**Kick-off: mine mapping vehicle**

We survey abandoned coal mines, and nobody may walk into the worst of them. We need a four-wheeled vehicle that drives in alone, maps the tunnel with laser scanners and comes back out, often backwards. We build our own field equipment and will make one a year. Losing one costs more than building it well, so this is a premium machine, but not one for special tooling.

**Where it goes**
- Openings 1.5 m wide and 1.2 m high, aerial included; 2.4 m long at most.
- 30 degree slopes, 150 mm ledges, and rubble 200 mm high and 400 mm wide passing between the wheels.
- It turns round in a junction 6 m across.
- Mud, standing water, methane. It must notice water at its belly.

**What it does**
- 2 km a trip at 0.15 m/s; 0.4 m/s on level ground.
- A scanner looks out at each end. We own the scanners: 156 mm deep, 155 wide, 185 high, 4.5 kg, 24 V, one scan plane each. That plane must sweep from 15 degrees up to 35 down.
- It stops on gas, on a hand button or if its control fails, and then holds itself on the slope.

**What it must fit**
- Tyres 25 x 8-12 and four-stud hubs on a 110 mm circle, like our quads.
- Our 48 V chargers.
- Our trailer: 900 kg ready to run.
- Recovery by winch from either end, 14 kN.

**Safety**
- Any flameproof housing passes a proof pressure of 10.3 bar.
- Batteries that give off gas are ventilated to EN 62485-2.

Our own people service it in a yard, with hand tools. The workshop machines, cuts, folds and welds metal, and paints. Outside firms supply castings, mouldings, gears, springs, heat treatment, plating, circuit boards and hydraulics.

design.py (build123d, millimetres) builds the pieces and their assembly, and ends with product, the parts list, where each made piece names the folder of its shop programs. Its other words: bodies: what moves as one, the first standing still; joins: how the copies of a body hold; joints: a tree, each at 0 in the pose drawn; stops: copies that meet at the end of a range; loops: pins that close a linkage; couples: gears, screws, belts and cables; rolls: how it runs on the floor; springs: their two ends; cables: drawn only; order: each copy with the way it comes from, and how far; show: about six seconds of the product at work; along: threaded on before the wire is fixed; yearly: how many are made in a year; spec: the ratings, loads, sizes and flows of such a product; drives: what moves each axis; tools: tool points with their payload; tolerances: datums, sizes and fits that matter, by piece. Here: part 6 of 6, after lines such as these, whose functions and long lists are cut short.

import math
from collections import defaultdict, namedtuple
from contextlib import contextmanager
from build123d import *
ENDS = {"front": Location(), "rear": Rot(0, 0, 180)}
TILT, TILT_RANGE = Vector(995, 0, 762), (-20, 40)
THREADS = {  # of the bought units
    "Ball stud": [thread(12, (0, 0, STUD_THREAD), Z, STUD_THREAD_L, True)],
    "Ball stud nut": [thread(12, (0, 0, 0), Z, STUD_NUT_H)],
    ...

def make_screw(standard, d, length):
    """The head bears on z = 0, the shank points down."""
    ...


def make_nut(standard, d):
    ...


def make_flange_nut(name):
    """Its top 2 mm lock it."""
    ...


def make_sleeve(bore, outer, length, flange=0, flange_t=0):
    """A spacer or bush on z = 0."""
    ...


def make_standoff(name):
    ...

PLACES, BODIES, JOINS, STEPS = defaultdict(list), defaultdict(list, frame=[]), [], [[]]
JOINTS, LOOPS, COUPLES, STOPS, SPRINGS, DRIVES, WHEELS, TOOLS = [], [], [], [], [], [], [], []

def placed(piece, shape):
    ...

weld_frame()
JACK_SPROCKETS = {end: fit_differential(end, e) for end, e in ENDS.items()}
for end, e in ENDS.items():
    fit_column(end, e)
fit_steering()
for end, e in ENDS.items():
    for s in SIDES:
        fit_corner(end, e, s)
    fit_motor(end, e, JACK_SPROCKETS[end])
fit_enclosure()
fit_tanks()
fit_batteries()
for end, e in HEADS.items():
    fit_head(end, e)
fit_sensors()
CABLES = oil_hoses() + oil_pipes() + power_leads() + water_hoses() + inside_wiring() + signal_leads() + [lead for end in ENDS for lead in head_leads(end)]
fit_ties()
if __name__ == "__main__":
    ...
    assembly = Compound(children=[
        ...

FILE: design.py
        *placed("Encoder standoff", make_standoff("Encoder standoff")),  # Encoder standoff
        *placed("Bolt M6x60", make_screw("ISO4017", 6, 60)),  # Bolt M6x60
        *placed("Bolt M8x70", make_screw("ISO4017", 8, 70)),  # Bolt M8x70
        *placed("Bolt M10x25", make_screw("ISO4017", 10, 25)),  # Bolt M10x25
        *placed("Bolt M10x35", make_screw("ISO4017", 10, 35)),  # Bolt M10x35
        *placed("Bolt M10x55", make_screw("ISO4017", 10, 55)),  # Bolt M10x55
        *placed("Bolt M10x65", make_screw("ISO4017", 10, 65)),  # Bolt M10x65
        *placed("Bolt M10x75", make_screw("ISO4017", 10, 75)),  # Bolt M10x75
        *placed("Bolt M10x90", make_screw("ISO4017", 10, 90)),  # Bolt M10x90
        *placed("Bolt M12x25", make_screw("ISO4017", 12, 25)),  # Bolt M12x25
        *placed("Bolt M12x30", make_screw("ISO4017", 12, 30)),  # Bolt M12x30
        *placed("Screw M3x6", make_screw("ISO4762", 3, 6)),  # Screw M3x6
        *placed("Screw M3x8", make_screw("ISO4762", 3, 8)),  # Screw M3x8
        *placed("Screw M4x8", make_screw("ISO4762", 4, 8)),  # Screw M4x8
        *placed("Screw M4x12", make_screw("ISO4762", 4, 12)),  # Screw M4x12
        *placed("Screw M4x16", make_screw("ISO7380", 4, 16)),  # Screw M4x16
        *placed("Screw M5x12", make_screw("ISO4762", 5, 12)),  # Screw M5x12
        *placed("Screw M5x20", make_screw("ISO4762", 5, 20)),  # Screw M5x20
        *placed("Screw M6x10", make_screw("ISO4762", 6, 10)),  # Screw M6x10
        *placed("Screw M6x12", make_screw("ISO4762", 6, 12)),  # Screw M6x12
        *placed("Screw M6x16", make_screw("ISO4762", 6, 16)),  # Screw M6x16
        *placed("Screw M6x25", make_screw("ISO4762", 6, 25)),  # Screw M6x25
        *placed("Screw M8x12", make_screw("ISO4762", 8, 12)),  # Screw M8x12
        *placed("Screw M8x18", make_screw("ISO4762", 8, 18)),  # Screw M8x18
        *placed("Screw M8x25", make_screw("ISO4762", 8, 25)),  # Screw M8x25
        *placed("Bead bolt", make_screw("ISO4762", 6, 25)),  # Bead bolt
        *placed("Lid bolt", make_screw("ISO4017", 12, 30)),  # Lid bolt
        *placed("Rod end bolt", make_screw("ISO4762", 12, 55)),  # Rod end bolt
        *placed("Knuckle bolt", make_screw("ISO4762", 12, 70)),  # Knuckle bolt
        *placed("Anchor bolt", make_screw("ISO4762", 12, 50)),  # Anchor bolt
        *placed("Countersunk screw M8x75", make_screw("ISO10642", 8, 75)),  # Countersunk screw M8x75
        *placed("Set screw 5", make_screw("ISO4026", 5, 5)),  # Set screw 5
        *placed("Set screw 8", make_screw("ISO4026", 5, 8)),  # Set screw 8
        *placed("Wheel stud", make_screw("ISO4017", 10, 35)),  # Wheel stud
        *placed("Lock nut M8", make_nut("ISO7040", 8)),  # Lock nut M8
        *placed("Lock nut M10", make_nut("ISO7040", 10)),  # Lock nut M10
        *placed("Lock nut M12", make_flange_nut("Lock nut M12")),  # Lock nut M12
        *placed("Thin nut M12", make_nut("ISO4035", 12)),  # Thin nut M12
        *placed("Nut M6", make_nut("ISO4032", 6)),  # Nut M6
        *placed("Wheel nut", make_flange_nut("Wheel nut")),  # Wheel nut
        *placed("Axle nut", make_flange_nut("Axle nut")),  # Axle nut
        *placed("Wide washer M4", make_sleeve(4.3, 12, 1)),  # Wide washer M4
        *placed("Washer M12", make_sleeve(13, 24, 2.5)),  # Washer M12
    ])

PIECES = {
    "Lower rail": {"folder": "lower_rail", "material": "structural steel S355", "finish": "black paint"},
    "Nose rail": {"folder": "nose_rail", "material": "structural steel S355", "finish": "black paint"},
    "Inner rail": {"folder": "inner_rail", "material": "structural steel S355", "finish": "black paint"},
    "Well cross tube": {"folder": "well_cross_tube", "material": "structural steel S355", "finish": "black paint"},
    "Well side tube": {"folder": "well_side_tube", "material": "structural steel S355", "finish": "black paint"},
    "Nose tube": {"folder": "nose_tube", "material": "structural steel S355", "finish": "black paint"},
    "Splice bar": {"folder": "splice_bar", "material": "structural steel S355", "finish": "black paint"},
    "Brace stub": {"folder": "brace_stub", "material": "structural steel S355", "finish": "#74482b paint"},
    "Brace": {"folder": "brace", "material": "structural steel S355", "finish": "#74482b paint"},
    "Brace sleeve": {"folder": "brace_sleeve", "material": "structural steel S355", "finish": "#74482b paint"},
    "Dash bar": {"folder": "dash_bar", "material": "structural steel S355", "finish": "#74482b paint"},
    "Top rail": {"folder": "top_rail", "material": "structural steel S355", "finish": "#74482b paint"},
    "Top cross member": {"folder": "top_cross_member", "material": "structural steel S355", "finish": "#74482b paint"},
    "Cross member": {"folder": "cross_member", "material": "structural steel S355", "finish": "#74482b paint"},
    "Straight upright": {"folder": "straight_upright", "material": "structural steel S355", "finish": "#74482b paint"},
    "Leaning upright": {"folder": "leaning_upright", "material": "structural steel S355", "finish": "#74482b paint"},
    "Straight knee": {"folder": "straight_knee", "material": "structural steel S355", "finish": "#74482b paint"},
    "Leaning knee": {"folder": "leaning_knee", "material": "structural steel S355", "finish": "#74482b paint"},
    "Guard bar": {"folder": "guard_bar", "material": "structural steel S355", "finish": "#74482b paint"},
    "Bearer sleeve": {"folder": "bearer_sleeve", "material": "structural steel S355", "finish": "#74482b paint"},
    "Post sleeve": {"folder": "post_sleeve", "material": "structural steel S355", "finish": "#74482b paint"},
    "Post tie": {"folder": "post_tie", "material": "structural steel S355", "finish": "#74482b paint"},
    "Rail sleeve": {"folder": "rail_sleeve", "material": "structural steel S355", "finish": "black paint"},
    "Tank leg": {"folder": "tank_leg", "material": "mild steel S235", "finish": "#4b423a paint"},
    "Upper rail": {"folder": "upper_rail", "material": "structural steel S355", "finish": "black paint"},
    "Bearer": {"folder": "bearer", "material": "structural steel S355", "finish": "#74482b paint"},
    "Battery post": {"folder": "battery_post", "material": "structural steel S355", "finish": "#74482b paint"},
    "Aerial cross member": {"folder": "aerial_cross_member", "material": "structural steel S355", "finish": "#74482b paint"},
    "Short clevis": {"folder": "short_clevis", "material": "structural steel S355", "finish": "black paint"},
    "Lower front clevis": {"folder": "lower_front_clevis", "material": "structural steel S355", "finish": "black paint"},
    "Upper front clevis": {"folder": "upper_front_clevis", "material": "structural steel S355", "finish": "black paint"},
    "Upper rear clevis": {"folder": "upper_rear_clevis", "material": "structural steel S355", "finish": "black paint"},
    "Nose bracket": {"folder": "nose_bracket", "material": "mild steel S235", "finish": "black paint"},
    "Tow plate": {"folder": "tow_plate", "material": "structural steel S355", "finish": "black paint"},
    "Brace cap": {"folder": "brace_cap", "material": "mild steel S235", "finish": "#74482b paint"},
    "Brace boss": {"folder": "brace_boss", "material": "mild steel S235", "finish": "#74482b paint"},
    "Nose tab": {"folder": "nose_tab", "material": "mild steel S235", "finish": "black paint"},
    "Tank sill": {"folder": "tank_sill", "material": "mild steel S235", "finish": "#8a6230 paint"},
    "Damper lug": {"folder": "damper_lug", "material": "mild steel S235", "finish": "#74482b paint"},
    "Lamp tab": {"folder": "lamp_tab", "material": "mild steel S235", "finish": "#74482b paint"},
    "Float tab": {"folder": "float_tab", "material": "mild steel S235", "finish": "#74482b paint"},
    "Bulkhead": {"folder": "bulkhead", "material": "structural steel S355", "finish": "black paint"},
    "Column foot": {"folder": "column_foot", "material": "structural steel S355", "finish": "black paint"},
    "Column head": {"folder": "column_head", "material": "mild steel S235", "finish": "black paint"},
    "Differential foot": {"folder": "differential_foot", "material": "mild steel S235", "finish": "black paint"},
    "Differential hanger": {"folder": "differential_hanger", "material": "mild steel S235", "finish": "black paint"},
    "Motor plate": {"folder": "motor_plate", "material": "structural steel S355", "finish": "black paint"},
    "Chain guard": {"folder": "chain_guard", "material": "aluminium 5052-H32", "finish": "black paint"},
    "Cylinder anchor": {"folder": "cylinder_anchor", "material": "structural steel S355", "finish": "black paint"},
    "Cradle floor": {"folder": "cradle_floor", "material": "mild steel S235", "finish": "#8a6230 paint"},
    "Tray": {"folder": "tray", "material": "mild steel S235", "finish": "#3c332c paint"},
    "Lower arm tube A": {"folder": "lower_arm_tube_a", "material": "structural steel S355", "finish": "black paint"},
    "Lower arm tube B": {"folder": "lower_arm_tube_b", "material": "structural steel S355", "finish": "black paint"},
    "Upper arm tube A": {"folder": "upper_arm_tube_a", "material": "structural steel S355", "finish": "black paint"},
    "Upper arm tube B": {"folder": "upper_arm_tube_b", "material": "structural steel S355", "finish": "black paint"},
    "Lower arm brace": {"folder": "lower_arm_brace", "material": "structural steel S355", "finish": "black paint"},
    "Upper arm brace": {"folder": "upper_arm_brace", "material": "structural steel S355", "finish": "black paint"},
    "Pivot sleeve": {"folder": "pivot_sleeve", "material": "structural steel S355", "finish": "black paint"},
    "Ball joint eye": {"folder": "ball_joint_eye", "material": "structural steel S355", "finish": "black paint"},
    "Left knuckle": {"folder": "left_knuckle", "material": "structural steel S355", "finish": "zinc steel"},
    "Right knuckle": {"folder": "right_knuckle", "material": "structural steel S355", "finish": "zinc steel"},
    "Bearing housing": {"folder": "bearing_housing", "material": "steel C45", "finish": "zinc steel"},
    "Hub": {"folder": "hub", "material": "alloy steel 42CrMo4", "finish": "#b59a4a paint"},
    "Hub cap": {"folder": "hub_cap", "material": "aluminium 6061-T6", "finish": "#d9a848 paint"},
    "Outer rim": {"folder": "outer_rim", "material": "aluminium 5052-H32", "finish": "polished aluminium"},
    "Inner rim": {"folder": "inner_rim", "material": "aluminium 5052-H32", "finish": "polished aluminium"},
    "Bead seat ring": {"folder": "bead_seat_ring", "material": "aluminium 5052-H32", "finish": "aluminium"},
    "Bead lock ring": {"folder": "bead_lock_ring", "material": "aluminium 6061-T6", "finish": "polished aluminium"},
    "Jack shaft": {"folder": "jack_shaft", "material": "alloy steel 42CrMo4", "finish": "blackened steel"},
    "Column": {"folder": "column", "material": "alloy steel 42CrMo4", "finish": "blackened steel"},
    "Lower column spacer": {"folder": "lower_column_spacer", "material": "mild steel S235", "finish": "black paint"},
    "Middle column spacer": {"folder": "middle_column_spacer", "material": "mild steel S235", "finish": "black paint"},
    "Steering lever": {"folder": "steering_lever", "material": "structural steel S355", "finish": "zinc steel"},
    "Idler lever": {"folder": "idler_lever", "material": "structural steel S355", "finish": "zinc steel"},
    "Pitman arm": {"folder": "pitman_arm", "material": "structural steel S355", "finish": "zinc steel"},
    "Tie rod": {"folder": "tie_rod", "material": "structural steel S355", "finish": "zinc steel"},
    "Coupling link": {"folder": "coupling_link", "material": "structural steel S355", "finish": "zinc steel"},
    "Case floor": {"folder": "case_floor", "material": "structural steel S355", "finish": "#5c4535 paint"},
    "Port wall": {"folder": "port_wall", "material": "structural steel S355", "finish": "#5c4535 paint"},
    "Back wall": {"folder": "back_wall", "material": "structural steel S355", "finish": "#5c4535 paint"},
    "Front wall": {"folder": "front_wall", "material": "structural steel S355", "finish": "#5c4535 paint"},
    "Rear wall": {"folder": "rear_wall", "material": "structural steel S355", "finish": "#5c4535 paint"},
    "Case flange": {"folder": "case_flange", "material": "structural steel S355", "finish": "#5c4535 paint"},
    "Case lid": {"folder": "case_lid", "material": "structural steel S355", "finish": "#5c4535 paint"},
    "Long rib": {"folder": "long_rib", "material": "structural steel S355", "finish": "#5c4535 paint"},
    "Cross rib": {"folder": "cross_rib", "material": "structural steel S355", "finish": "#5c4535 paint"},
    "Lid rib": {"folder": "lid_rib", "material": "structural steel S355", "finish": "#5c4535 paint"},
    "Lid handle": {"folder": "lid_handle", "material": "structural steel S355", "finish": "#5c4535 paint"},
    "Corner strip": {"folder": "corner_strip", "material": "structural steel S355", "finish": "#5c4535 paint"},
    "Chassis pad": {"folder": "chassis_pad", "material": "mild steel S235", "finish": "#5c4535 paint"},
    "Chassis plate": {"folder": "chassis_plate", "material": "aluminium 6061-T6", "finish": "aluminium"},
    "Pump plate": {"folder": "pump_plate", "material": "aluminium 6061-T6", "finish": "aluminium"},
    "Tank boss": {"folder": "tank_boss", "material": "mild steel S235", "finish": "#4b423a paint"},
    "Large tank boss": {"folder": "large_tank_boss", "material": "mild steel S235", "finish": "#4b423a paint"},
    "Case boss": {"folder": "case_boss", "material": "structural steel S355", "finish": "#5c4535 paint"},
    "Large case boss": {"folder": "large_case_boss", "material": "structural steel S355", "finish": "#5c4535 paint"},
    "Valve board": {"folder": "valve_board", "material": "FR4", "finish": "green"},
    "Tilt board": {"folder": "tilt_board", "material": "FR4", "finish": "green"},
    "Battery box": {"folder": "battery_box", "material": "mild steel S235", "finish": "#8db4c8 paint"},
    "Screw pad": {"folder": "screw_pad", "material": "mild steel S235", "finish": "#8db4c8 paint"},
    "Battery stop": {"folder": "battery_stop", "material": "mild steel S235", "finish": "#8db4c8 paint"},
    "Back ledge": {"folder": "back_ledge", "material": "mild steel S235", "finish": "#8db4c8 paint"},
    "Front ledge": {"folder": "front_ledge", "material": "mild steel S235", "finish": "#8db4c8 paint"},
    "Side ledge": {"folder": "side_ledge", "material": "mild steel S235", "finish": "#8db4c8 paint"},
    "Shelf lip": {"folder": "shelf_lip", "material": "mild steel S235", "finish": "#8db4c8 paint"},
    "Battery floor": {"folder": "battery_floor", "material": "mild steel S235", "finish": "#8db4c8 paint"},
    "Battery shelf": {"folder": "battery_shelf", "material": "mild steel S235", "finish": "#8db4c8 paint"},
    "Battery door": {"folder": "battery_door", "material": "mild steel S235", "finish": "#8db4c8 paint"},
    "Battery lid": {"folder": "battery_lid", "material": "mild steel S235", "finish": "#8db4c8 paint"},
    "Header floor": {"folder": "header_floor", "material": "mild steel S235", "finish": "#dddcd4 paint"},
    "Header wrap": {"folder": "header_wrap", "material": "mild steel S235", "finish": "#dddcd4 paint"},
    "Header wall": {"folder": "header_wall", "material": "mild steel S235", "finish": "#dddcd4 paint"},
    "Side tank floor": {"folder": "side_tank_floor", "material": "mild steel S235", "finish": "#4b423a paint"},
    "Side tank wrap": {"folder": "side_tank_wrap", "material": "mild steel S235", "finish": "#4b423a paint"},
    "Side tank wall": {"folder": "side_tank_wall", "material": "mild steel S235", "finish": "#4b423a paint"},
    "Header top": {"folder": "header_top", "material": "mild steel S235", "finish": "#dddcd4 paint"},
    "Header deck": {"folder": "header_deck", "material": "mild steel S235", "finish": "black paint"},
    "Side tank lid": {"folder": "side_tank_lid", "material": "mild steel S235", "finish": "#2f2a27 paint"},
    "Side tank ring": {"folder": "side_tank_ring", "material": "mild steel S235", "finish": "#4b423a paint"},
    "Header ring": {"folder": "header_ring", "material": "mild steel S235", "finish": "#dddcd4 paint"},
    "Header hatch": {"folder": "header_hatch", "material": "mild steel S235", "finish": "#dddcd4 paint"},
    "Side tank gasket": {"folder": "side_tank_gasket", "material": "rubber NBR", "finish": "black rubber"},
    "Header gasket": {"folder": "header_gasket", "material": "rubber NBR", "finish": "black rubber"},
    "Pad": {"folder": "pad", "material": "felt", "finish": "dark grey felt"},
    "Shelf": {"folder": "shelf", "material": "aluminium 6061-T6", "finish": "aluminium"},
    "Tilt bar": {"folder": "tilt_bar", "material": "aluminium 6061-T6", "finish": "aluminium"},
    "Tilt motor bar": {"folder": "tilt_motor_bar", "material": "aluminium 6061-T6", "finish": "aluminium"},
    "Tilt guard": {"folder": "tilt_guard", "material": "aluminium 5052-H32", "finish": "aluminium"},
    "Scanner cradle": {"folder": "scanner_cradle", "material": "stainless steel 304", "finish": "#4aa8e6 paint"},
    "Tilt pin": {"folder": "tilt_pin", "material": "stainless steel 304", "finish": "stainless steel"},
    "Stop pin": {"folder": "stop_pin", "material": "stainless steel 304", "finish": "stainless steel"},
    "Tilt drive pin": {"folder": "tilt_drive_pin", "material": "stainless steel 304", "finish": "stainless steel"},
    "Case fin": {"folder": "case_fin", "material": "mild steel S235", "finish": "#5c4535 paint"},
    "Tyre": {"bought": "ATV tyre 25 x 8-12, tubeless, 8 ply, 280 kg", "material": "rubber NR", "finish": "#45413a rubber", "grams": 8500},
    "Tyre valve": {"bought": "snap-in tyre valve, 8.3 hole", "material": "rubber EPDM", "finish": "black rubber", "grams": 6},
    "Ball socket": {"bought": "ATV ball joint, press-in 32, taper 1:8, stud M12 with key socket, sealed", "material": "steel", "finish": "zinc steel", "grams": 110},
    "Ball stud": {"bought": "ATV ball joint, press-in 32, taper 1:8, stud M12 with key socket, sealed", "material": "steel", "finish": "steel", "grams": 100},
    "Ball stud nut": {"bought": "all-metal lock nut M12, low, as sold with the ball joint", "material": "steel", "finish": "zinc steel", "grams": 9},
    "Rod end": {"bought": "high-misalignment rod end M12, male, bore 12, with hardened sleeves and a 28 mm cone foot, 40 kN", "material": "steel", "finish": "zinc steel", "grams": 70},
    "Rod end ball": {"bought": "high-misalignment rod end M12, male, bore 12, with hardened sleeves and a 28 mm cone foot, 40 kN", "material": "steel", "finish": "steel", "grams": 75},
    "Inner joint": {"bought": "ATV high-angle CV half shaft, fixed outer joint to 47 degrees, plunging inner joint to 36 degrees, induction-hardened stubs with involute spline DIN 5480 W 25 x 0.8 x 30, with snap ring, boots and clamps", "material": "steel", "finish": "dark grey steel", "grams": 560},
    "Snap ring": {"bought": "ATV high-angle CV half shaft, fixed outer joint to 47 degrees, plunging inner joint to 36 degrees, induction-hardened stubs with involute spline DIN 5480 W 25 x 0.8 x 30, with snap ring, boots and clamps", "material": "spring steel", "finish": "oiled spring steel", "grams": 1, "flexible": True},
    "Half shaft": {"bought": "ATV high-angle CV half shaft, fixed outer joint to 47 degrees, plunging inner joint to 36 degrees, induction-hardened stubs with involute spline DIN 5480 W 25 x 0.8 x 30, with snap ring, boots and clamps", "material": "steel", "finish": "grey steel", "grams": 1100},
    "Outer joint": {"bought": "ATV high-angle CV half shaft, fixed outer joint to 47 degrees, plunging inner joint to 36 degrees, induction-hardened stubs with involute spline DIN 5480 W 25 x 0.8 x 30, with snap ring, boots and clamps", "material": "steel", "finish": "dark grey steel", "grams": 1290},
    "Boot": {"bought": "ATV high-angle CV half shaft, fixed outer joint to 47 degrees, plunging inner joint to 36 degrees, induction-hardened stubs with involute spline DIN 5480 W 25 x 0.8 x 30, with snap ring, boots and clamps", "material": "rubber CR", "finish": "black rubber", "grams": 90},
    "Large boot clamp": {"bought": "ATV high-angle CV half shaft, fixed outer joint to 47 degrees, plunging inner joint to 36 degrees, induction-hardened stubs with involute spline DIN 5480 W 25 x 0.8 x 30, with snap ring, boots and clamps", "material": "stainless steel 304", "finish": "stainless steel", "grams": 11},
    "Small boot clamp": {"bought": "ATV high-angle CV half shaft, fixed outer joint to 47 degrees, plunging inner joint to 36 degrees, induction-hardened stubs with involute spline DIN 5480 W 25 x 0.8 x 30, with snap ring, boots and clamps", "material": "stainless steel 304", "finish": "stainless steel", "grams": 4},
    "Damper body": {"bought": "ATV coil-over damper, 252 between eyes, 77 stroke, spring 40 N/mm, 204 free, 165 fitted", "material": "steel", "finish": "black paint", "grams": 800},
    "Damper rod": {"bought": "ATV coil-over damper, 252 between eyes, 77 stroke, spring 40 N/mm, 204 free, 165 fitted", "material": "steel", "finish": "black paint", "grams": 450},
    "Damper spring": {"bought": "ATV coil-over damper, 252 between eyes, 77 stroke, spring 40 N/mm, 204 free, 165 fitted", "material": "spring steel", "finish": "black paint", "grams": 950},
    "Stiff damper body": {"bought": "ATV coil-over damper, 252 between eyes, 77 stroke, spring 64 N/mm, 202 free, 165 fitted", "material": "steel", "finish": "black paint", "grams": 800},
    "Stiff damper rod": {"bought": "ATV coil-over damper, 252 between eyes, 77 stroke, spring 64 N/mm, 202 free, 165 fitted", "material": "steel", "finish": "black paint", "grams": 450},
    "Stiff damper spring": {"bought": "ATV coil-over damper, 252 between eyes, 77 stroke, spring 64 N/mm, 202 free, 165 fitted", "material": "spring steel", "finish": "black paint", "grams": 1150},
    "Differential case": {"bought": "ATV front differential, bevel gearbox 3.5:1, outputs with involute spline DIN 5480 N 25 x 0.8 x 30, with bearings and seals", "material": "aluminium A380", "finish": "aluminium", "grams": 3600},
    "Differential carrier": {"bought": "ATV front differential, bevel gearbox 3.5:1, outputs with involute spline DIN 5480 N 25 x 0.8 x 30, with bearings and seals", "material": "steel", "finish": "steel", "grams": 3800},
    "Differential pinion": {"bought": "ATV front differential, bevel gearbox 3.5:1, outputs with involute spline DIN 5480 N 25 x 0.8 x 30, with bearings and seals", "material": "steel", "finish": "steel", "grams": 700},
    "Wheel bearing outer ring": {"bought": "double-row wheel bearing DAC3055W, 30 x 55 x 32, sealed", "material": "bearing steel 100Cr6", "finish": "steel", "grams": 180},
    "Wheel bearing inner ring": {"bought": "double-row wheel bearing DAC3055W, 30 x 55 x 32, sealed", "material": "bearing steel 100Cr6", "finish": "steel", "grams": 110},
    "Flange bearing": {"bought": "oval flanged bearing unit UCFL205, shaft 25, bolts 99 apart, with grub screws", "material": "cast iron", "finish": "dark green paint", "grams": 450},
    "Flange bearing ring": {"bought": "oval flanged bearing unit UCFL205, shaft 25, bolts 99 apart, with grub screws", "material": "steel", "finish": "steel", "grams": 150},
    "Drive motor": {"bought": "orbital hydraulic motor 80 cm3, 140 bar, high-pressure shaft seal, SAE A flange, 1 inch 6B spline, with spring brake 150 N m lifted by 20 bar at its own port M14, towing release and encoder", "material": "cast iron", "finish": "black paint", "grams": 9200},
    "Drive motor shaft": {"bought": "orbital hydraulic motor 80 cm3, 140 bar, high-pressure shaft seal, SAE A flange, 1 inch 6B spline, with spring brake 150 N m lifted by 20 bar at its own port M14, towing release and encoder", "material": "steel", "finish": "steel", "grams": 450},
    "Cylinder barrel": {"bought": "hydraulic cylinder 25/16 x 150, double-acting, 180 bar", "material": "steel", "finish": "black paint", "grams": 1200},
    "Cylinder rod": {"bought": "hydraulic cylinder 25/16 x 150, double-acting, 180 bar", "material": "steel", "finish": "chrome", "grams": 420},
    "Potentiometer": {"bought": "sealed rotary potentiometer 5 kOhm, hollow D-shaft 8, IP67", "material": "PBT-GF30", "finish": "black plastic", "grams": 40},
    "Potentiometer rotor": {"bought": "sealed rotary potentiometer 5 kOhm, hollow D-shaft 8, IP67", "material": "acetal (POM)", "finish": "black plastic", "grams": 4},
    "Tilt motor": {"bought": "planetary gear motor 42 mm, 24 V 12 W, 504:1, 10 rpm, 3 N m rated, 6 N m peak", "material": "steel", "finish": "steel", "grams": 620},
    "Tilt motor shaft": {"bought": "planetary gear motor 42 mm, 24 V 12 W, 504:1, 10 rpm, 3 N m rated, 6 N m peak", "material": "steel", "finish": "steel", "grams": 20},
    "Tilt encoder": {"bought": "absolute magnetic encoder, 14 bit, SSI, 5 V, hollow D-shaft 12, torque arm, IP67", "material": "aluminium", "finish": "black anodised", "grams": 60},
    "Tilt encoder hub": {"bought": "absolute magnetic encoder, 14 bit, SSI, 5 V, hollow D-shaft 12, torque arm, IP67", "material": "stainless steel 304", "finish": "stainless steel", "grams": 22},
    "Jack sprocket": {"bought": "duplex sprocket 08B-2, 48 teeth, webbed, hexagon bore 27", "material": "steel C45", "finish": "steel", "grams": 2650},
    "Motor sprocket": {"bought": "duplex sprocket 08B-2, 16 teeth, 1 inch 6B splined bore", "material": "steel C45", "finish": "steel", "grams": 490},
    "Tilt sprocket": {"bought": "sprocket 05B-1, 24 teeth, bore 12 with flat", "material": "steel C45", "finish": "steel", "grams": 120},
    "Tilt motor sprocket": {"bought": "sprocket 05B-1, 12 teeth, bore 8 with flat", "material": "steel C45", "finish": "steel", "grams": 40},
    "Drive chain": {"bought": "roller chain 08B-2, duplex, 78 pitches", "material": "steel", "finish": "blackened steel", "grams": 1360},
    "Tilt chain": {"bought": "roller chain 05B-1, simplex, 60 pitches", "material": "steel", "finish": "blackened steel", "grams": 90},
    "Pivot bush": {"bought": "flanged sintered bronze bush 14 x 18 x 18, flange 24 x 2", "material": "sintered bronze", "finish": "bronze", "grams": 15},
    "Pivot spacer": {"bought": "hardened spacer sleeve 10.3 x 14 x 49.5, chamfered", "material": "steel", "finish": "steel", "grams": 28},
    "Column bush": {"bought": "flanged bronze bush 20 x 24 x 8, flange 42", "material": "phosphor bronze", "finish": "bronze", "grams": 29},
    "Column shim": {"bought": "shim ring 20 x 28 x 1, steel, DIN 988", "material": "steel", "finish": "steel", "grams": 2.4},
    "Tilt bush": {"bought": "flanged bronze bush 12 x 16 x 10, flange 22", "material": "phosphor bronze", "finish": "bronze", "grams": 12},
    "Pipe elbow": {"bought": "adjustable steel elbow with long nipple, lock nut and O-ring, M20 x 1.5, 210 bar", "material": "steel", "finish": "dark grey steel", "grams": 750},
    "Hose end": {"bought": "hose end with flare adapter M20 x 1.5, for DN12 hose SAE 100R17", "material": "steel", "finish": "zinc steel", "grams": 190},
    "Large hose end": {"bought": "hose end with flare adapter M27 x 2, for DN19 hose EN 854 2TE", "material": "steel", "finish": "zinc steel", "grams": 300},
    "Brass hose end": {"bought": "brass hose end M20 x 1.5, for DN6 hose SAE 100R7", "material": "brass", "finish": "brass", "grams": 110},
    "Small hose end": {"bought": "hose end M14 x 1.5, for DN6 hose SAE 100R7", "material": "steel", "finish": "zinc steel", "grams": 55},
    "Drain valve": {"bought": "adjustable brass tee M27 x 2, bore 19, with drain cock and lever", "material": "brass", "finish": "brass", "grams": 750},
    "Filler cap": {"bought": "filler and breather cap M20 x 1.5", "material": "steel", "finish": "zinc steel", "grams": 60},
    "Relief cap": {"bought": "tank relief cap M20 x 1.5, opens at 0.35 bar", "material": "steel", "finish": "blackened steel", "grams": 60},
    "Pipe union": {"bought": "stud coupling M20 x 1.5 with cutting ring, for pipe 12, 250 bar", "material": "steel", "finish": "zinc steel", "grams": 90},
    "Small pipe union": {"bought": "stud coupling M20 x 1.5 with cutting ring, for pipe 8, 250 bar", "material": "steel", "finish": "zinc steel", "grams": 90},
    "Suction union": {"bought": "stud coupling M27 x 2 with cutting ring, for pipe 22", "material": "steel", "finish": "zinc steel", "grams": 150},
    "Strainer": {"bought": "suction strainer M27 x 2, 125 um, 30 l/min", "material": "stainless steel 304", "finish": "stainless steel", "grams": 130},
    "Cable gland": {"bought": "flameproof cable gland M16 x 1.5, for 5 to 9 mm", "material": "brass", "finish": "nickel", "grams": 28},
    "Gland nut": {"bought": "gland lock nut M16 x 1.5", "material": "brass", "finish": "nickel", "grams": 5},
    "Isolator nut": {"bought": "panel nut M20 x 1.5", "material": "brass", "finish": "nickel", "grams": 7},
    "Isolator": {"bought": "battery isolator switch 48 V 150 A, flameproof operator M20 x 1.5, with handle", "material": "PBT-GF30", "finish": "black plastic", "grams": 180},
    "Isolator handle": {"bought": "battery isolator switch 48 V 150 A, flameproof operator M20 x 1.5, with handle", "material": "PA6", "finish": "red plastic", "grams": 14},
    "Tilt plug": {"bought": "circular connector, 12 poles, keyed, IP67, plug in its socket with square flange 32 and seal", "material": "PA6", "finish": "black plastic", "grams": 45},
    "Pump motor": {"bought": "DC pump motor 48 V 3 kW, 2700 rpm, class F, with a thermal cut-out in its winding that opens at 130 C", "material": "steel", "finish": "black paint", "grams": 19000},
    "Gear pump": {"bought": "hydraulic gear pump 5 cm3, 180 bar, inlet 19", "material": "aluminium", "finish": "aluminium", "grams": 1500},
    "Valve block": {"bought": "load-sensing valve block: three CETOP 3 proportional valves 24 V 30 W with pressure compensators (steering closed in neutral, both drives open to tank), counterbalance valves on both drives, brake shuttle between them and the spools with two brake ports, series/parallel valve 24 V 20 W, bypass compensator, relief valve 120 bar, return filter", "material": "aluminium", "finish": "grey paint", "grams": 10000},
    "Contactor": {"bought": "DC contactor 48 V 125 A, coil 24 V", "material": "PBT-GF30", "finish": "black plastic", "grams": 430},
    "Main fuse": {"bought": "fuse 125 A in its holder", "material": "PBT-GF30", "finish": "black plastic", "grams": 120},
    "Converter": {"bought": "DC converter 48 V to 24 V, 350 W, with input fuse 15 A and current limit", "material": "aluminium", "finish": "black anodised", "grams": 900},
    "Computer": {"bought": "PC/104 computer stack, 300 MHz, 256 MB, 24 V 25 W, with supply, fused distribution, serial, isolated analogue and digital, video and Ethernet boards", "material": "FR4", "finish": "green plastic", "grams": 700},
    "Case fan": {"bought": "enclosure circulating fan 120 x 25 on its foot, brushless, 24 V 5 W, 160 m3/h", "material": "aluminium", "finish": "black paint", "grams": 380},
    "Thermostat": {"bought": "bimetal enclosure thermostat, thermal cut-out that opens at 70 C, contact 24 V 2 A", "material": "PBT-GF30", "finish": "grey plastic", "grams": 20},
    "Gyroscope": {"bought": "fibre-optic gyroscope, 24 V 2 W, RS-232", "material": "aluminium", "finish": "aluminium", "grams": 250},

    "Tilt sensor": {"bought": "two-axis tilt sensor, 24 V, RS-232", "material": "aluminium", "finish": "blue paint", "grams": 90},
    "Battery": {"bought": "deep-cycle lead-acid battery GC8, 8 V 170 Ah, with single-point watering caps", "material": "PP", "finish": "#5a1e22 plastic", "grams": 29000},
    "Post fuse": {"bought": "battery post clamp with sealed fuse 58 V 150 A, ignition-protected to ISO 8846", "material": "PBT-GF30", "finish": "red plastic", "grams": 90},
    "Post clamp": {"bought": "battery post clamp 16 with lug for 16 mm2, insulated", "material": "brass", "finish": "black plastic", "grams": 60},
    "Lead conduit": {"bought": "corrugated nylon conduit 12, bore 9, 345 long", "material": "PA6", "finish": "black plastic", "grams": 12, "flexible": True},
    "Conduit clip": {"bought": "nylon P-clip 12 mm, 10 wide, M4, black", "material": "PA6", "finish": "black plastic", "grams": 0.95, "flexible": True},
    "Charging socket": {"bought": "charging socket 48 V 40 A, two poles, keyed, IP67, with sealed ignition-protected fuse 40 A and cap, neck M20 x 1.5", "material": "PBT-GF30", "finish": "black plastic", "grams": 80},
    "Water coupling": {"bought": "self-sealing quick coupling for battery watering, bulkhead M16 x 1.5, hose 6", "material": "PP", "finish": "white plastic", "grams": 12},
    "Packer": {"bought": "plastic packer 250 x 50 x 6", "material": "HDPE", "finish": "black plastic", "grams": 70},
    "Battery mat": {"bought": "self-adhesive insulating mat 460 x 226 x 2", "material": "rubber NBR", "finish": "black rubber", "grams": 260},
    "Scanner case": {"bought": "laser scanner LMS 200, 180 degrees, 24 V 20 W, RS-422", "material": "aluminium A380", "finish": "#4aa8e6 paint", "grams": 3900},
    "Status window": {"bought": "laser scanner LMS 200, 180 degrees, 24 V 20 W, RS-422", "material": "PC", "finish": "black plastic", "grams": 1.2},
    "Hood screw": {"bought": "laser scanner LMS 200, 180 degrees, 24 V 20 W, RS-422", "material": "stainless steel 304", "finish": "stainless steel", "grams": 1},
    "Scanner window": {"bought": "laser scanner LMS 200, 180 degrees, 24 V 20 W, RS-422", "material": "PC", "finish": "black plastic", "grams": 480},
    "Scanner plug": {"bought": "laser scanner LMS 200, 180 degrees, 24 V 20 W, RS-422", "material": "PA6", "finish": "black plastic", "grams": 60},
    "Tilt box": {"bought": "die-cast box 145 x 128 x 45 with lid and seal, IP67", "material": "aluminium A380", "finish": "aluminium", "grams": 520},
    "Tilt box lid": {"bought": "die-cast box 145 x 128 x 45 with lid and seal, IP67", "material": "aluminium A380", "finish": "aluminium", "grams": 150},
    "Camera": {"bought": "low-light camera, sealed, 24 V 2 W", "material": "aluminium", "finish": "aluminium", "grams": 90},
    "Lamp": {"bought": "sealed work lamp 24 V 20 W", "material": "aluminium", "finish": "dark grey paint", "grams": 520},
    "Lamp glass": {"bought": "sealed work lamp 24 V 20 W", "material": "glass", "finish": "clear", "grams": 150},
    "Stop box": {"bought": "emergency stop station, 40 mm mushroom, one NC contact 24 V 3 A", "material": "PC", "finish": "#b4b8ba plastic", "grams": 260},
    "Stop button": {"bought": "emergency stop station, 40 mm mushroom, one NC contact 24 V 3 A", "material": "PC", "finish": "red plastic", "grams": 35},
    "Radio box": {"bought": "wireless access point in a sealed box, 24 V 6 W", "material": "ABS", "finish": "white plastic", "grams": 1100},
    "Radio socket": {"bought": "wireless access point in a sealed box, 24 V 6 W", "material": "PA6", "finish": "black plastic", "grams": 20},
    "Gas sensor": {"bought": "methane sensor, flameproof, 24 V, with alarm relay that opens on gas or fault", "material": "stainless steel 316", "finish": "stainless steel", "grams": 600},
    "Aerial": {"bought": "whip aerial 2.4 GHz, stud M8", "material": "steel", "finish": "black paint", "grams": 45},
    "Cable tie": {"bought": "nylon tie band 4.8 x 200, 220 N", "material": "PA6", "finish": "black plastic", "grams": 1.3},
    "Brace tie": {"bought": "nylon tie band 4.8 x 250, 220 N", "material": "PA6", "finish": "black plastic", "grams": 1.6, "flexible": True},
    "Hose tie": {"bought": "nylon tie band 4.8 x 160, 220 N", "material": "PA6", "finish": "black plastic", "grams": 1, "flexible": True},
    "Lead tie": {"bought": "nylon tie band 2.5 x 100, 80 N", "material": "PA6", "finish": "black plastic", "grams": 0.25, "flexible": True},
    "Float switch": {"bought": "float switch M8, reed contact 24 V", "material": "PP", "finish": "white plastic", "grams": 10},
    "Housing dowel": {"bought": "ISO2338 6x18"},
    "Bar dowel": {"bought": "ISO2338 3x20"},
    "Standoff": {"bought": "hexagon standoff M3 x 8, male and female", "material": "brass", "finish": "brass", "grams": 2},
    "Tilt guard standoff": {"bought": "hexagon standoff M4 x 20, male and female", "material": "brass", "finish": "brass", "grams": 7},
    "Encoder standoff": {"bought": "hexagon standoff M4 x 10, male and female", "material": "brass", "finish": "brass", "grams": 3},
    "Bolt M6x60": {"bought": "ISO4017 M6x60"},
    "Bolt M8x70": {"bought": "ISO4017 M8x70"},
    "Bolt M10x25": {"bought": "ISO4017 M10x25"},
    "Bolt M10x35": {"bought": "ISO4017 M10x35"},
    "Bolt M10x55": {"bought": "ISO4017 M10x55"},
    "Bolt M10x65": {"bought": "ISO4017 M10x65"},
    "Bolt M10x75": {"bought": "ISO4017 M10x75"},
    "Bolt M10x90": {"bought": "ISO4017 M10x90"},
    "Bolt M12x25": {"bought": "ISO4017 M12x25"},
    "Bolt M12x30": {"bought": "ISO4017 M12x30"},
    "Screw M3x6": {"bought": "ISO4762 M3x6"},
    "Screw M3x8": {"bought": "ISO4762 M3x8"},
    "Screw M4x8": {"bought": "ISO4762 M4x8"},
    "Screw M4x12": {"bought": "ISO4762 M4x12"},
    "Screw M4x16": {"bought": "ISO7380 M4x16"},
    "Screw M5x12": {"bought": "ISO4762 M5x12"},
    "Screw M5x20": {"bought": "ISO4762 M5x20"},
    "Screw M6x10": {"bought": "ISO4762 M6x10"},
    "Screw M6x12": {"bought": "ISO4762 M6x12"},
    "Screw M6x16": {"bought": "ISO4762 M6x16"},
    "Screw M6x25": {"bought": "ISO4762 M6x25"},
    "Screw M8x12": {"bought": "ISO4762 M8x12"},
    "Screw M8x18": {"bought": "ISO4762 M8x18"},
    "Screw M8x25": {"bought": "ISO4762 M8x25"},
    "Bead bolt": {"bought": "ISO4762 M6x25 8.8"},
    "Lid bolt": {"bought": "ISO4017 M12x30 10.9"},
    "Rod end bolt": {"bought": "ISO4762 M12x55 12.9"},
    "Knuckle bolt": {"bought": "ISO4762 M12x70 12.9"},
    "Anchor bolt": {"bought": "ISO4762 M12x50 12.9"},
    "Countersunk screw M8x75": {"bought": "ISO10642 M8x75"},
    "Set screw 5": {"bought": "ISO4026 M5x5"},
    "Set screw 8": {"bought": "ISO4026 M5x8"},
    "Wheel stud": {"bought": "ISO4017 M10x35 10.9"},
    "Lock nut M8": {"bought": "ISO7040 M8"},
    "Lock nut M10": {"bought": "ISO7040 M10"},
    "Lock nut M12": {"bought": "all-metal flange lock nut M12, full height, class 12, DIN 6927, flange 26", "material": "steel", "finish": "zinc steel", "grams": 21},
    "Thin nut M12": {"bought": "ISO4035 M12"},
    "Nut M6": {"bought": "ISO4032 M6"},
    "Wheel nut": {"bought": "flange lock nut M10, class 10, DIN 6926, flange 21.8", "material": "steel", "finish": "zinc steel", "grams": 13},
    "Axle nut": {"bought": "all-metal flange lock nut M20 x 1.5, class 10, DIN 6927, flange 42.8", "material": "steel", "finish": "zinc steel", "grams": 85},
    "Wide washer M4": {"bought": "wide washer M4, 4.3 x 12 x 1, ISO 7093", "material": "steel", "finish": "zinc steel", "grams": 0.8},
    "Washer M12": {"bought": "ISO7089 M12"},
}


def steered(stroke):
    """The kingpins lean, so the inner wheels' arms rise and the outer ones sink as the vehicle steers."""
    inner, outer = ("right", "left") if stroke > 0 else ("left", "right")
    return {"steering": stroke, **{f"{end} {side} lower arm": rate * abs(stroke) for end in ENDS for side, rate in ((inner, 0.028), (outer, -0.008))}}


def driven(degrees):
    return {f"{end} axle": degrees for end in ENDS}


product = {
    "name": "Mine mapping vehicle",
    "yearly": 1,
    "pieces": {name: {**piece, **({"threads": THREADS[name]} if name in THREADS else {})} for name, piece in PIECES.items()},
    "bodies": dict(BODIES),
    "joins": JOINS,
    "joints": JOINTS,
    "loops": LOOPS,
    "couples": COUPLES,
    "stops": STOPS,
    "springs": SPRINGS,
    "drives": DRIVES,
    "tools": TOOLS,
    "rolls": {"along": [1, 0, 0], "wheels": WHEELS, "driven_by": "front right wheel"},  # all four wheels drive
    "tolerances": {"together": [["Left knuckle", "Bearing housing"], ["Right knuckle", "Bearing housing"], ["Shelf", "Tilt bar"], ["Shelf", "Tilt motor bar"]]},  # dowel holes; each set is marked
    "cables": CABLES,
    "order": STEPS[0],
    "show": [
        {"move": {"front tilt": TILT_RANGE[0]}, "seconds": 0.4},
        {"move": {"front tilt": TILT_RANGE[1]}, "seconds": 0.9},
        {"move": {**driven(50), "front tilt": 0, "front right lower arm": 10}, "seconds": 0.7},
        {"move": {**driven(100), "front right lower arm": 0}, "seconds": 0.7},
        {"move": steered(70), "seconds": 0.7},
        {"move": {**steered(0), "rear tilt": TILT_RANGE[0]}, "seconds": 0.5},
        {"move": {**steered(-70), "rear tilt": TILT_RANGE[1]}, "seconds": 0.7},
        {"move": {**steered(0), "rear tilt": 0}, "seconds": 0.5},
        {"move": driven(0), "seconds": 1.2},
    ],
    "spec": {"grams": 700000, "size": [2060, 1140, None], "volts": 48, "watts": 1100, "mates": [["Hub-1", "PCD 110"]],
             "loads": [{"joint": "front axle", "newton_metres": 900}, {"joint": "front tilt", "newton_metres": 5}, {"on": "Tow plate-1", "newtons": 14000, "way": [1, 0, 0]}, {"in": "Case floor-1", "bar": 10.3}]},
}
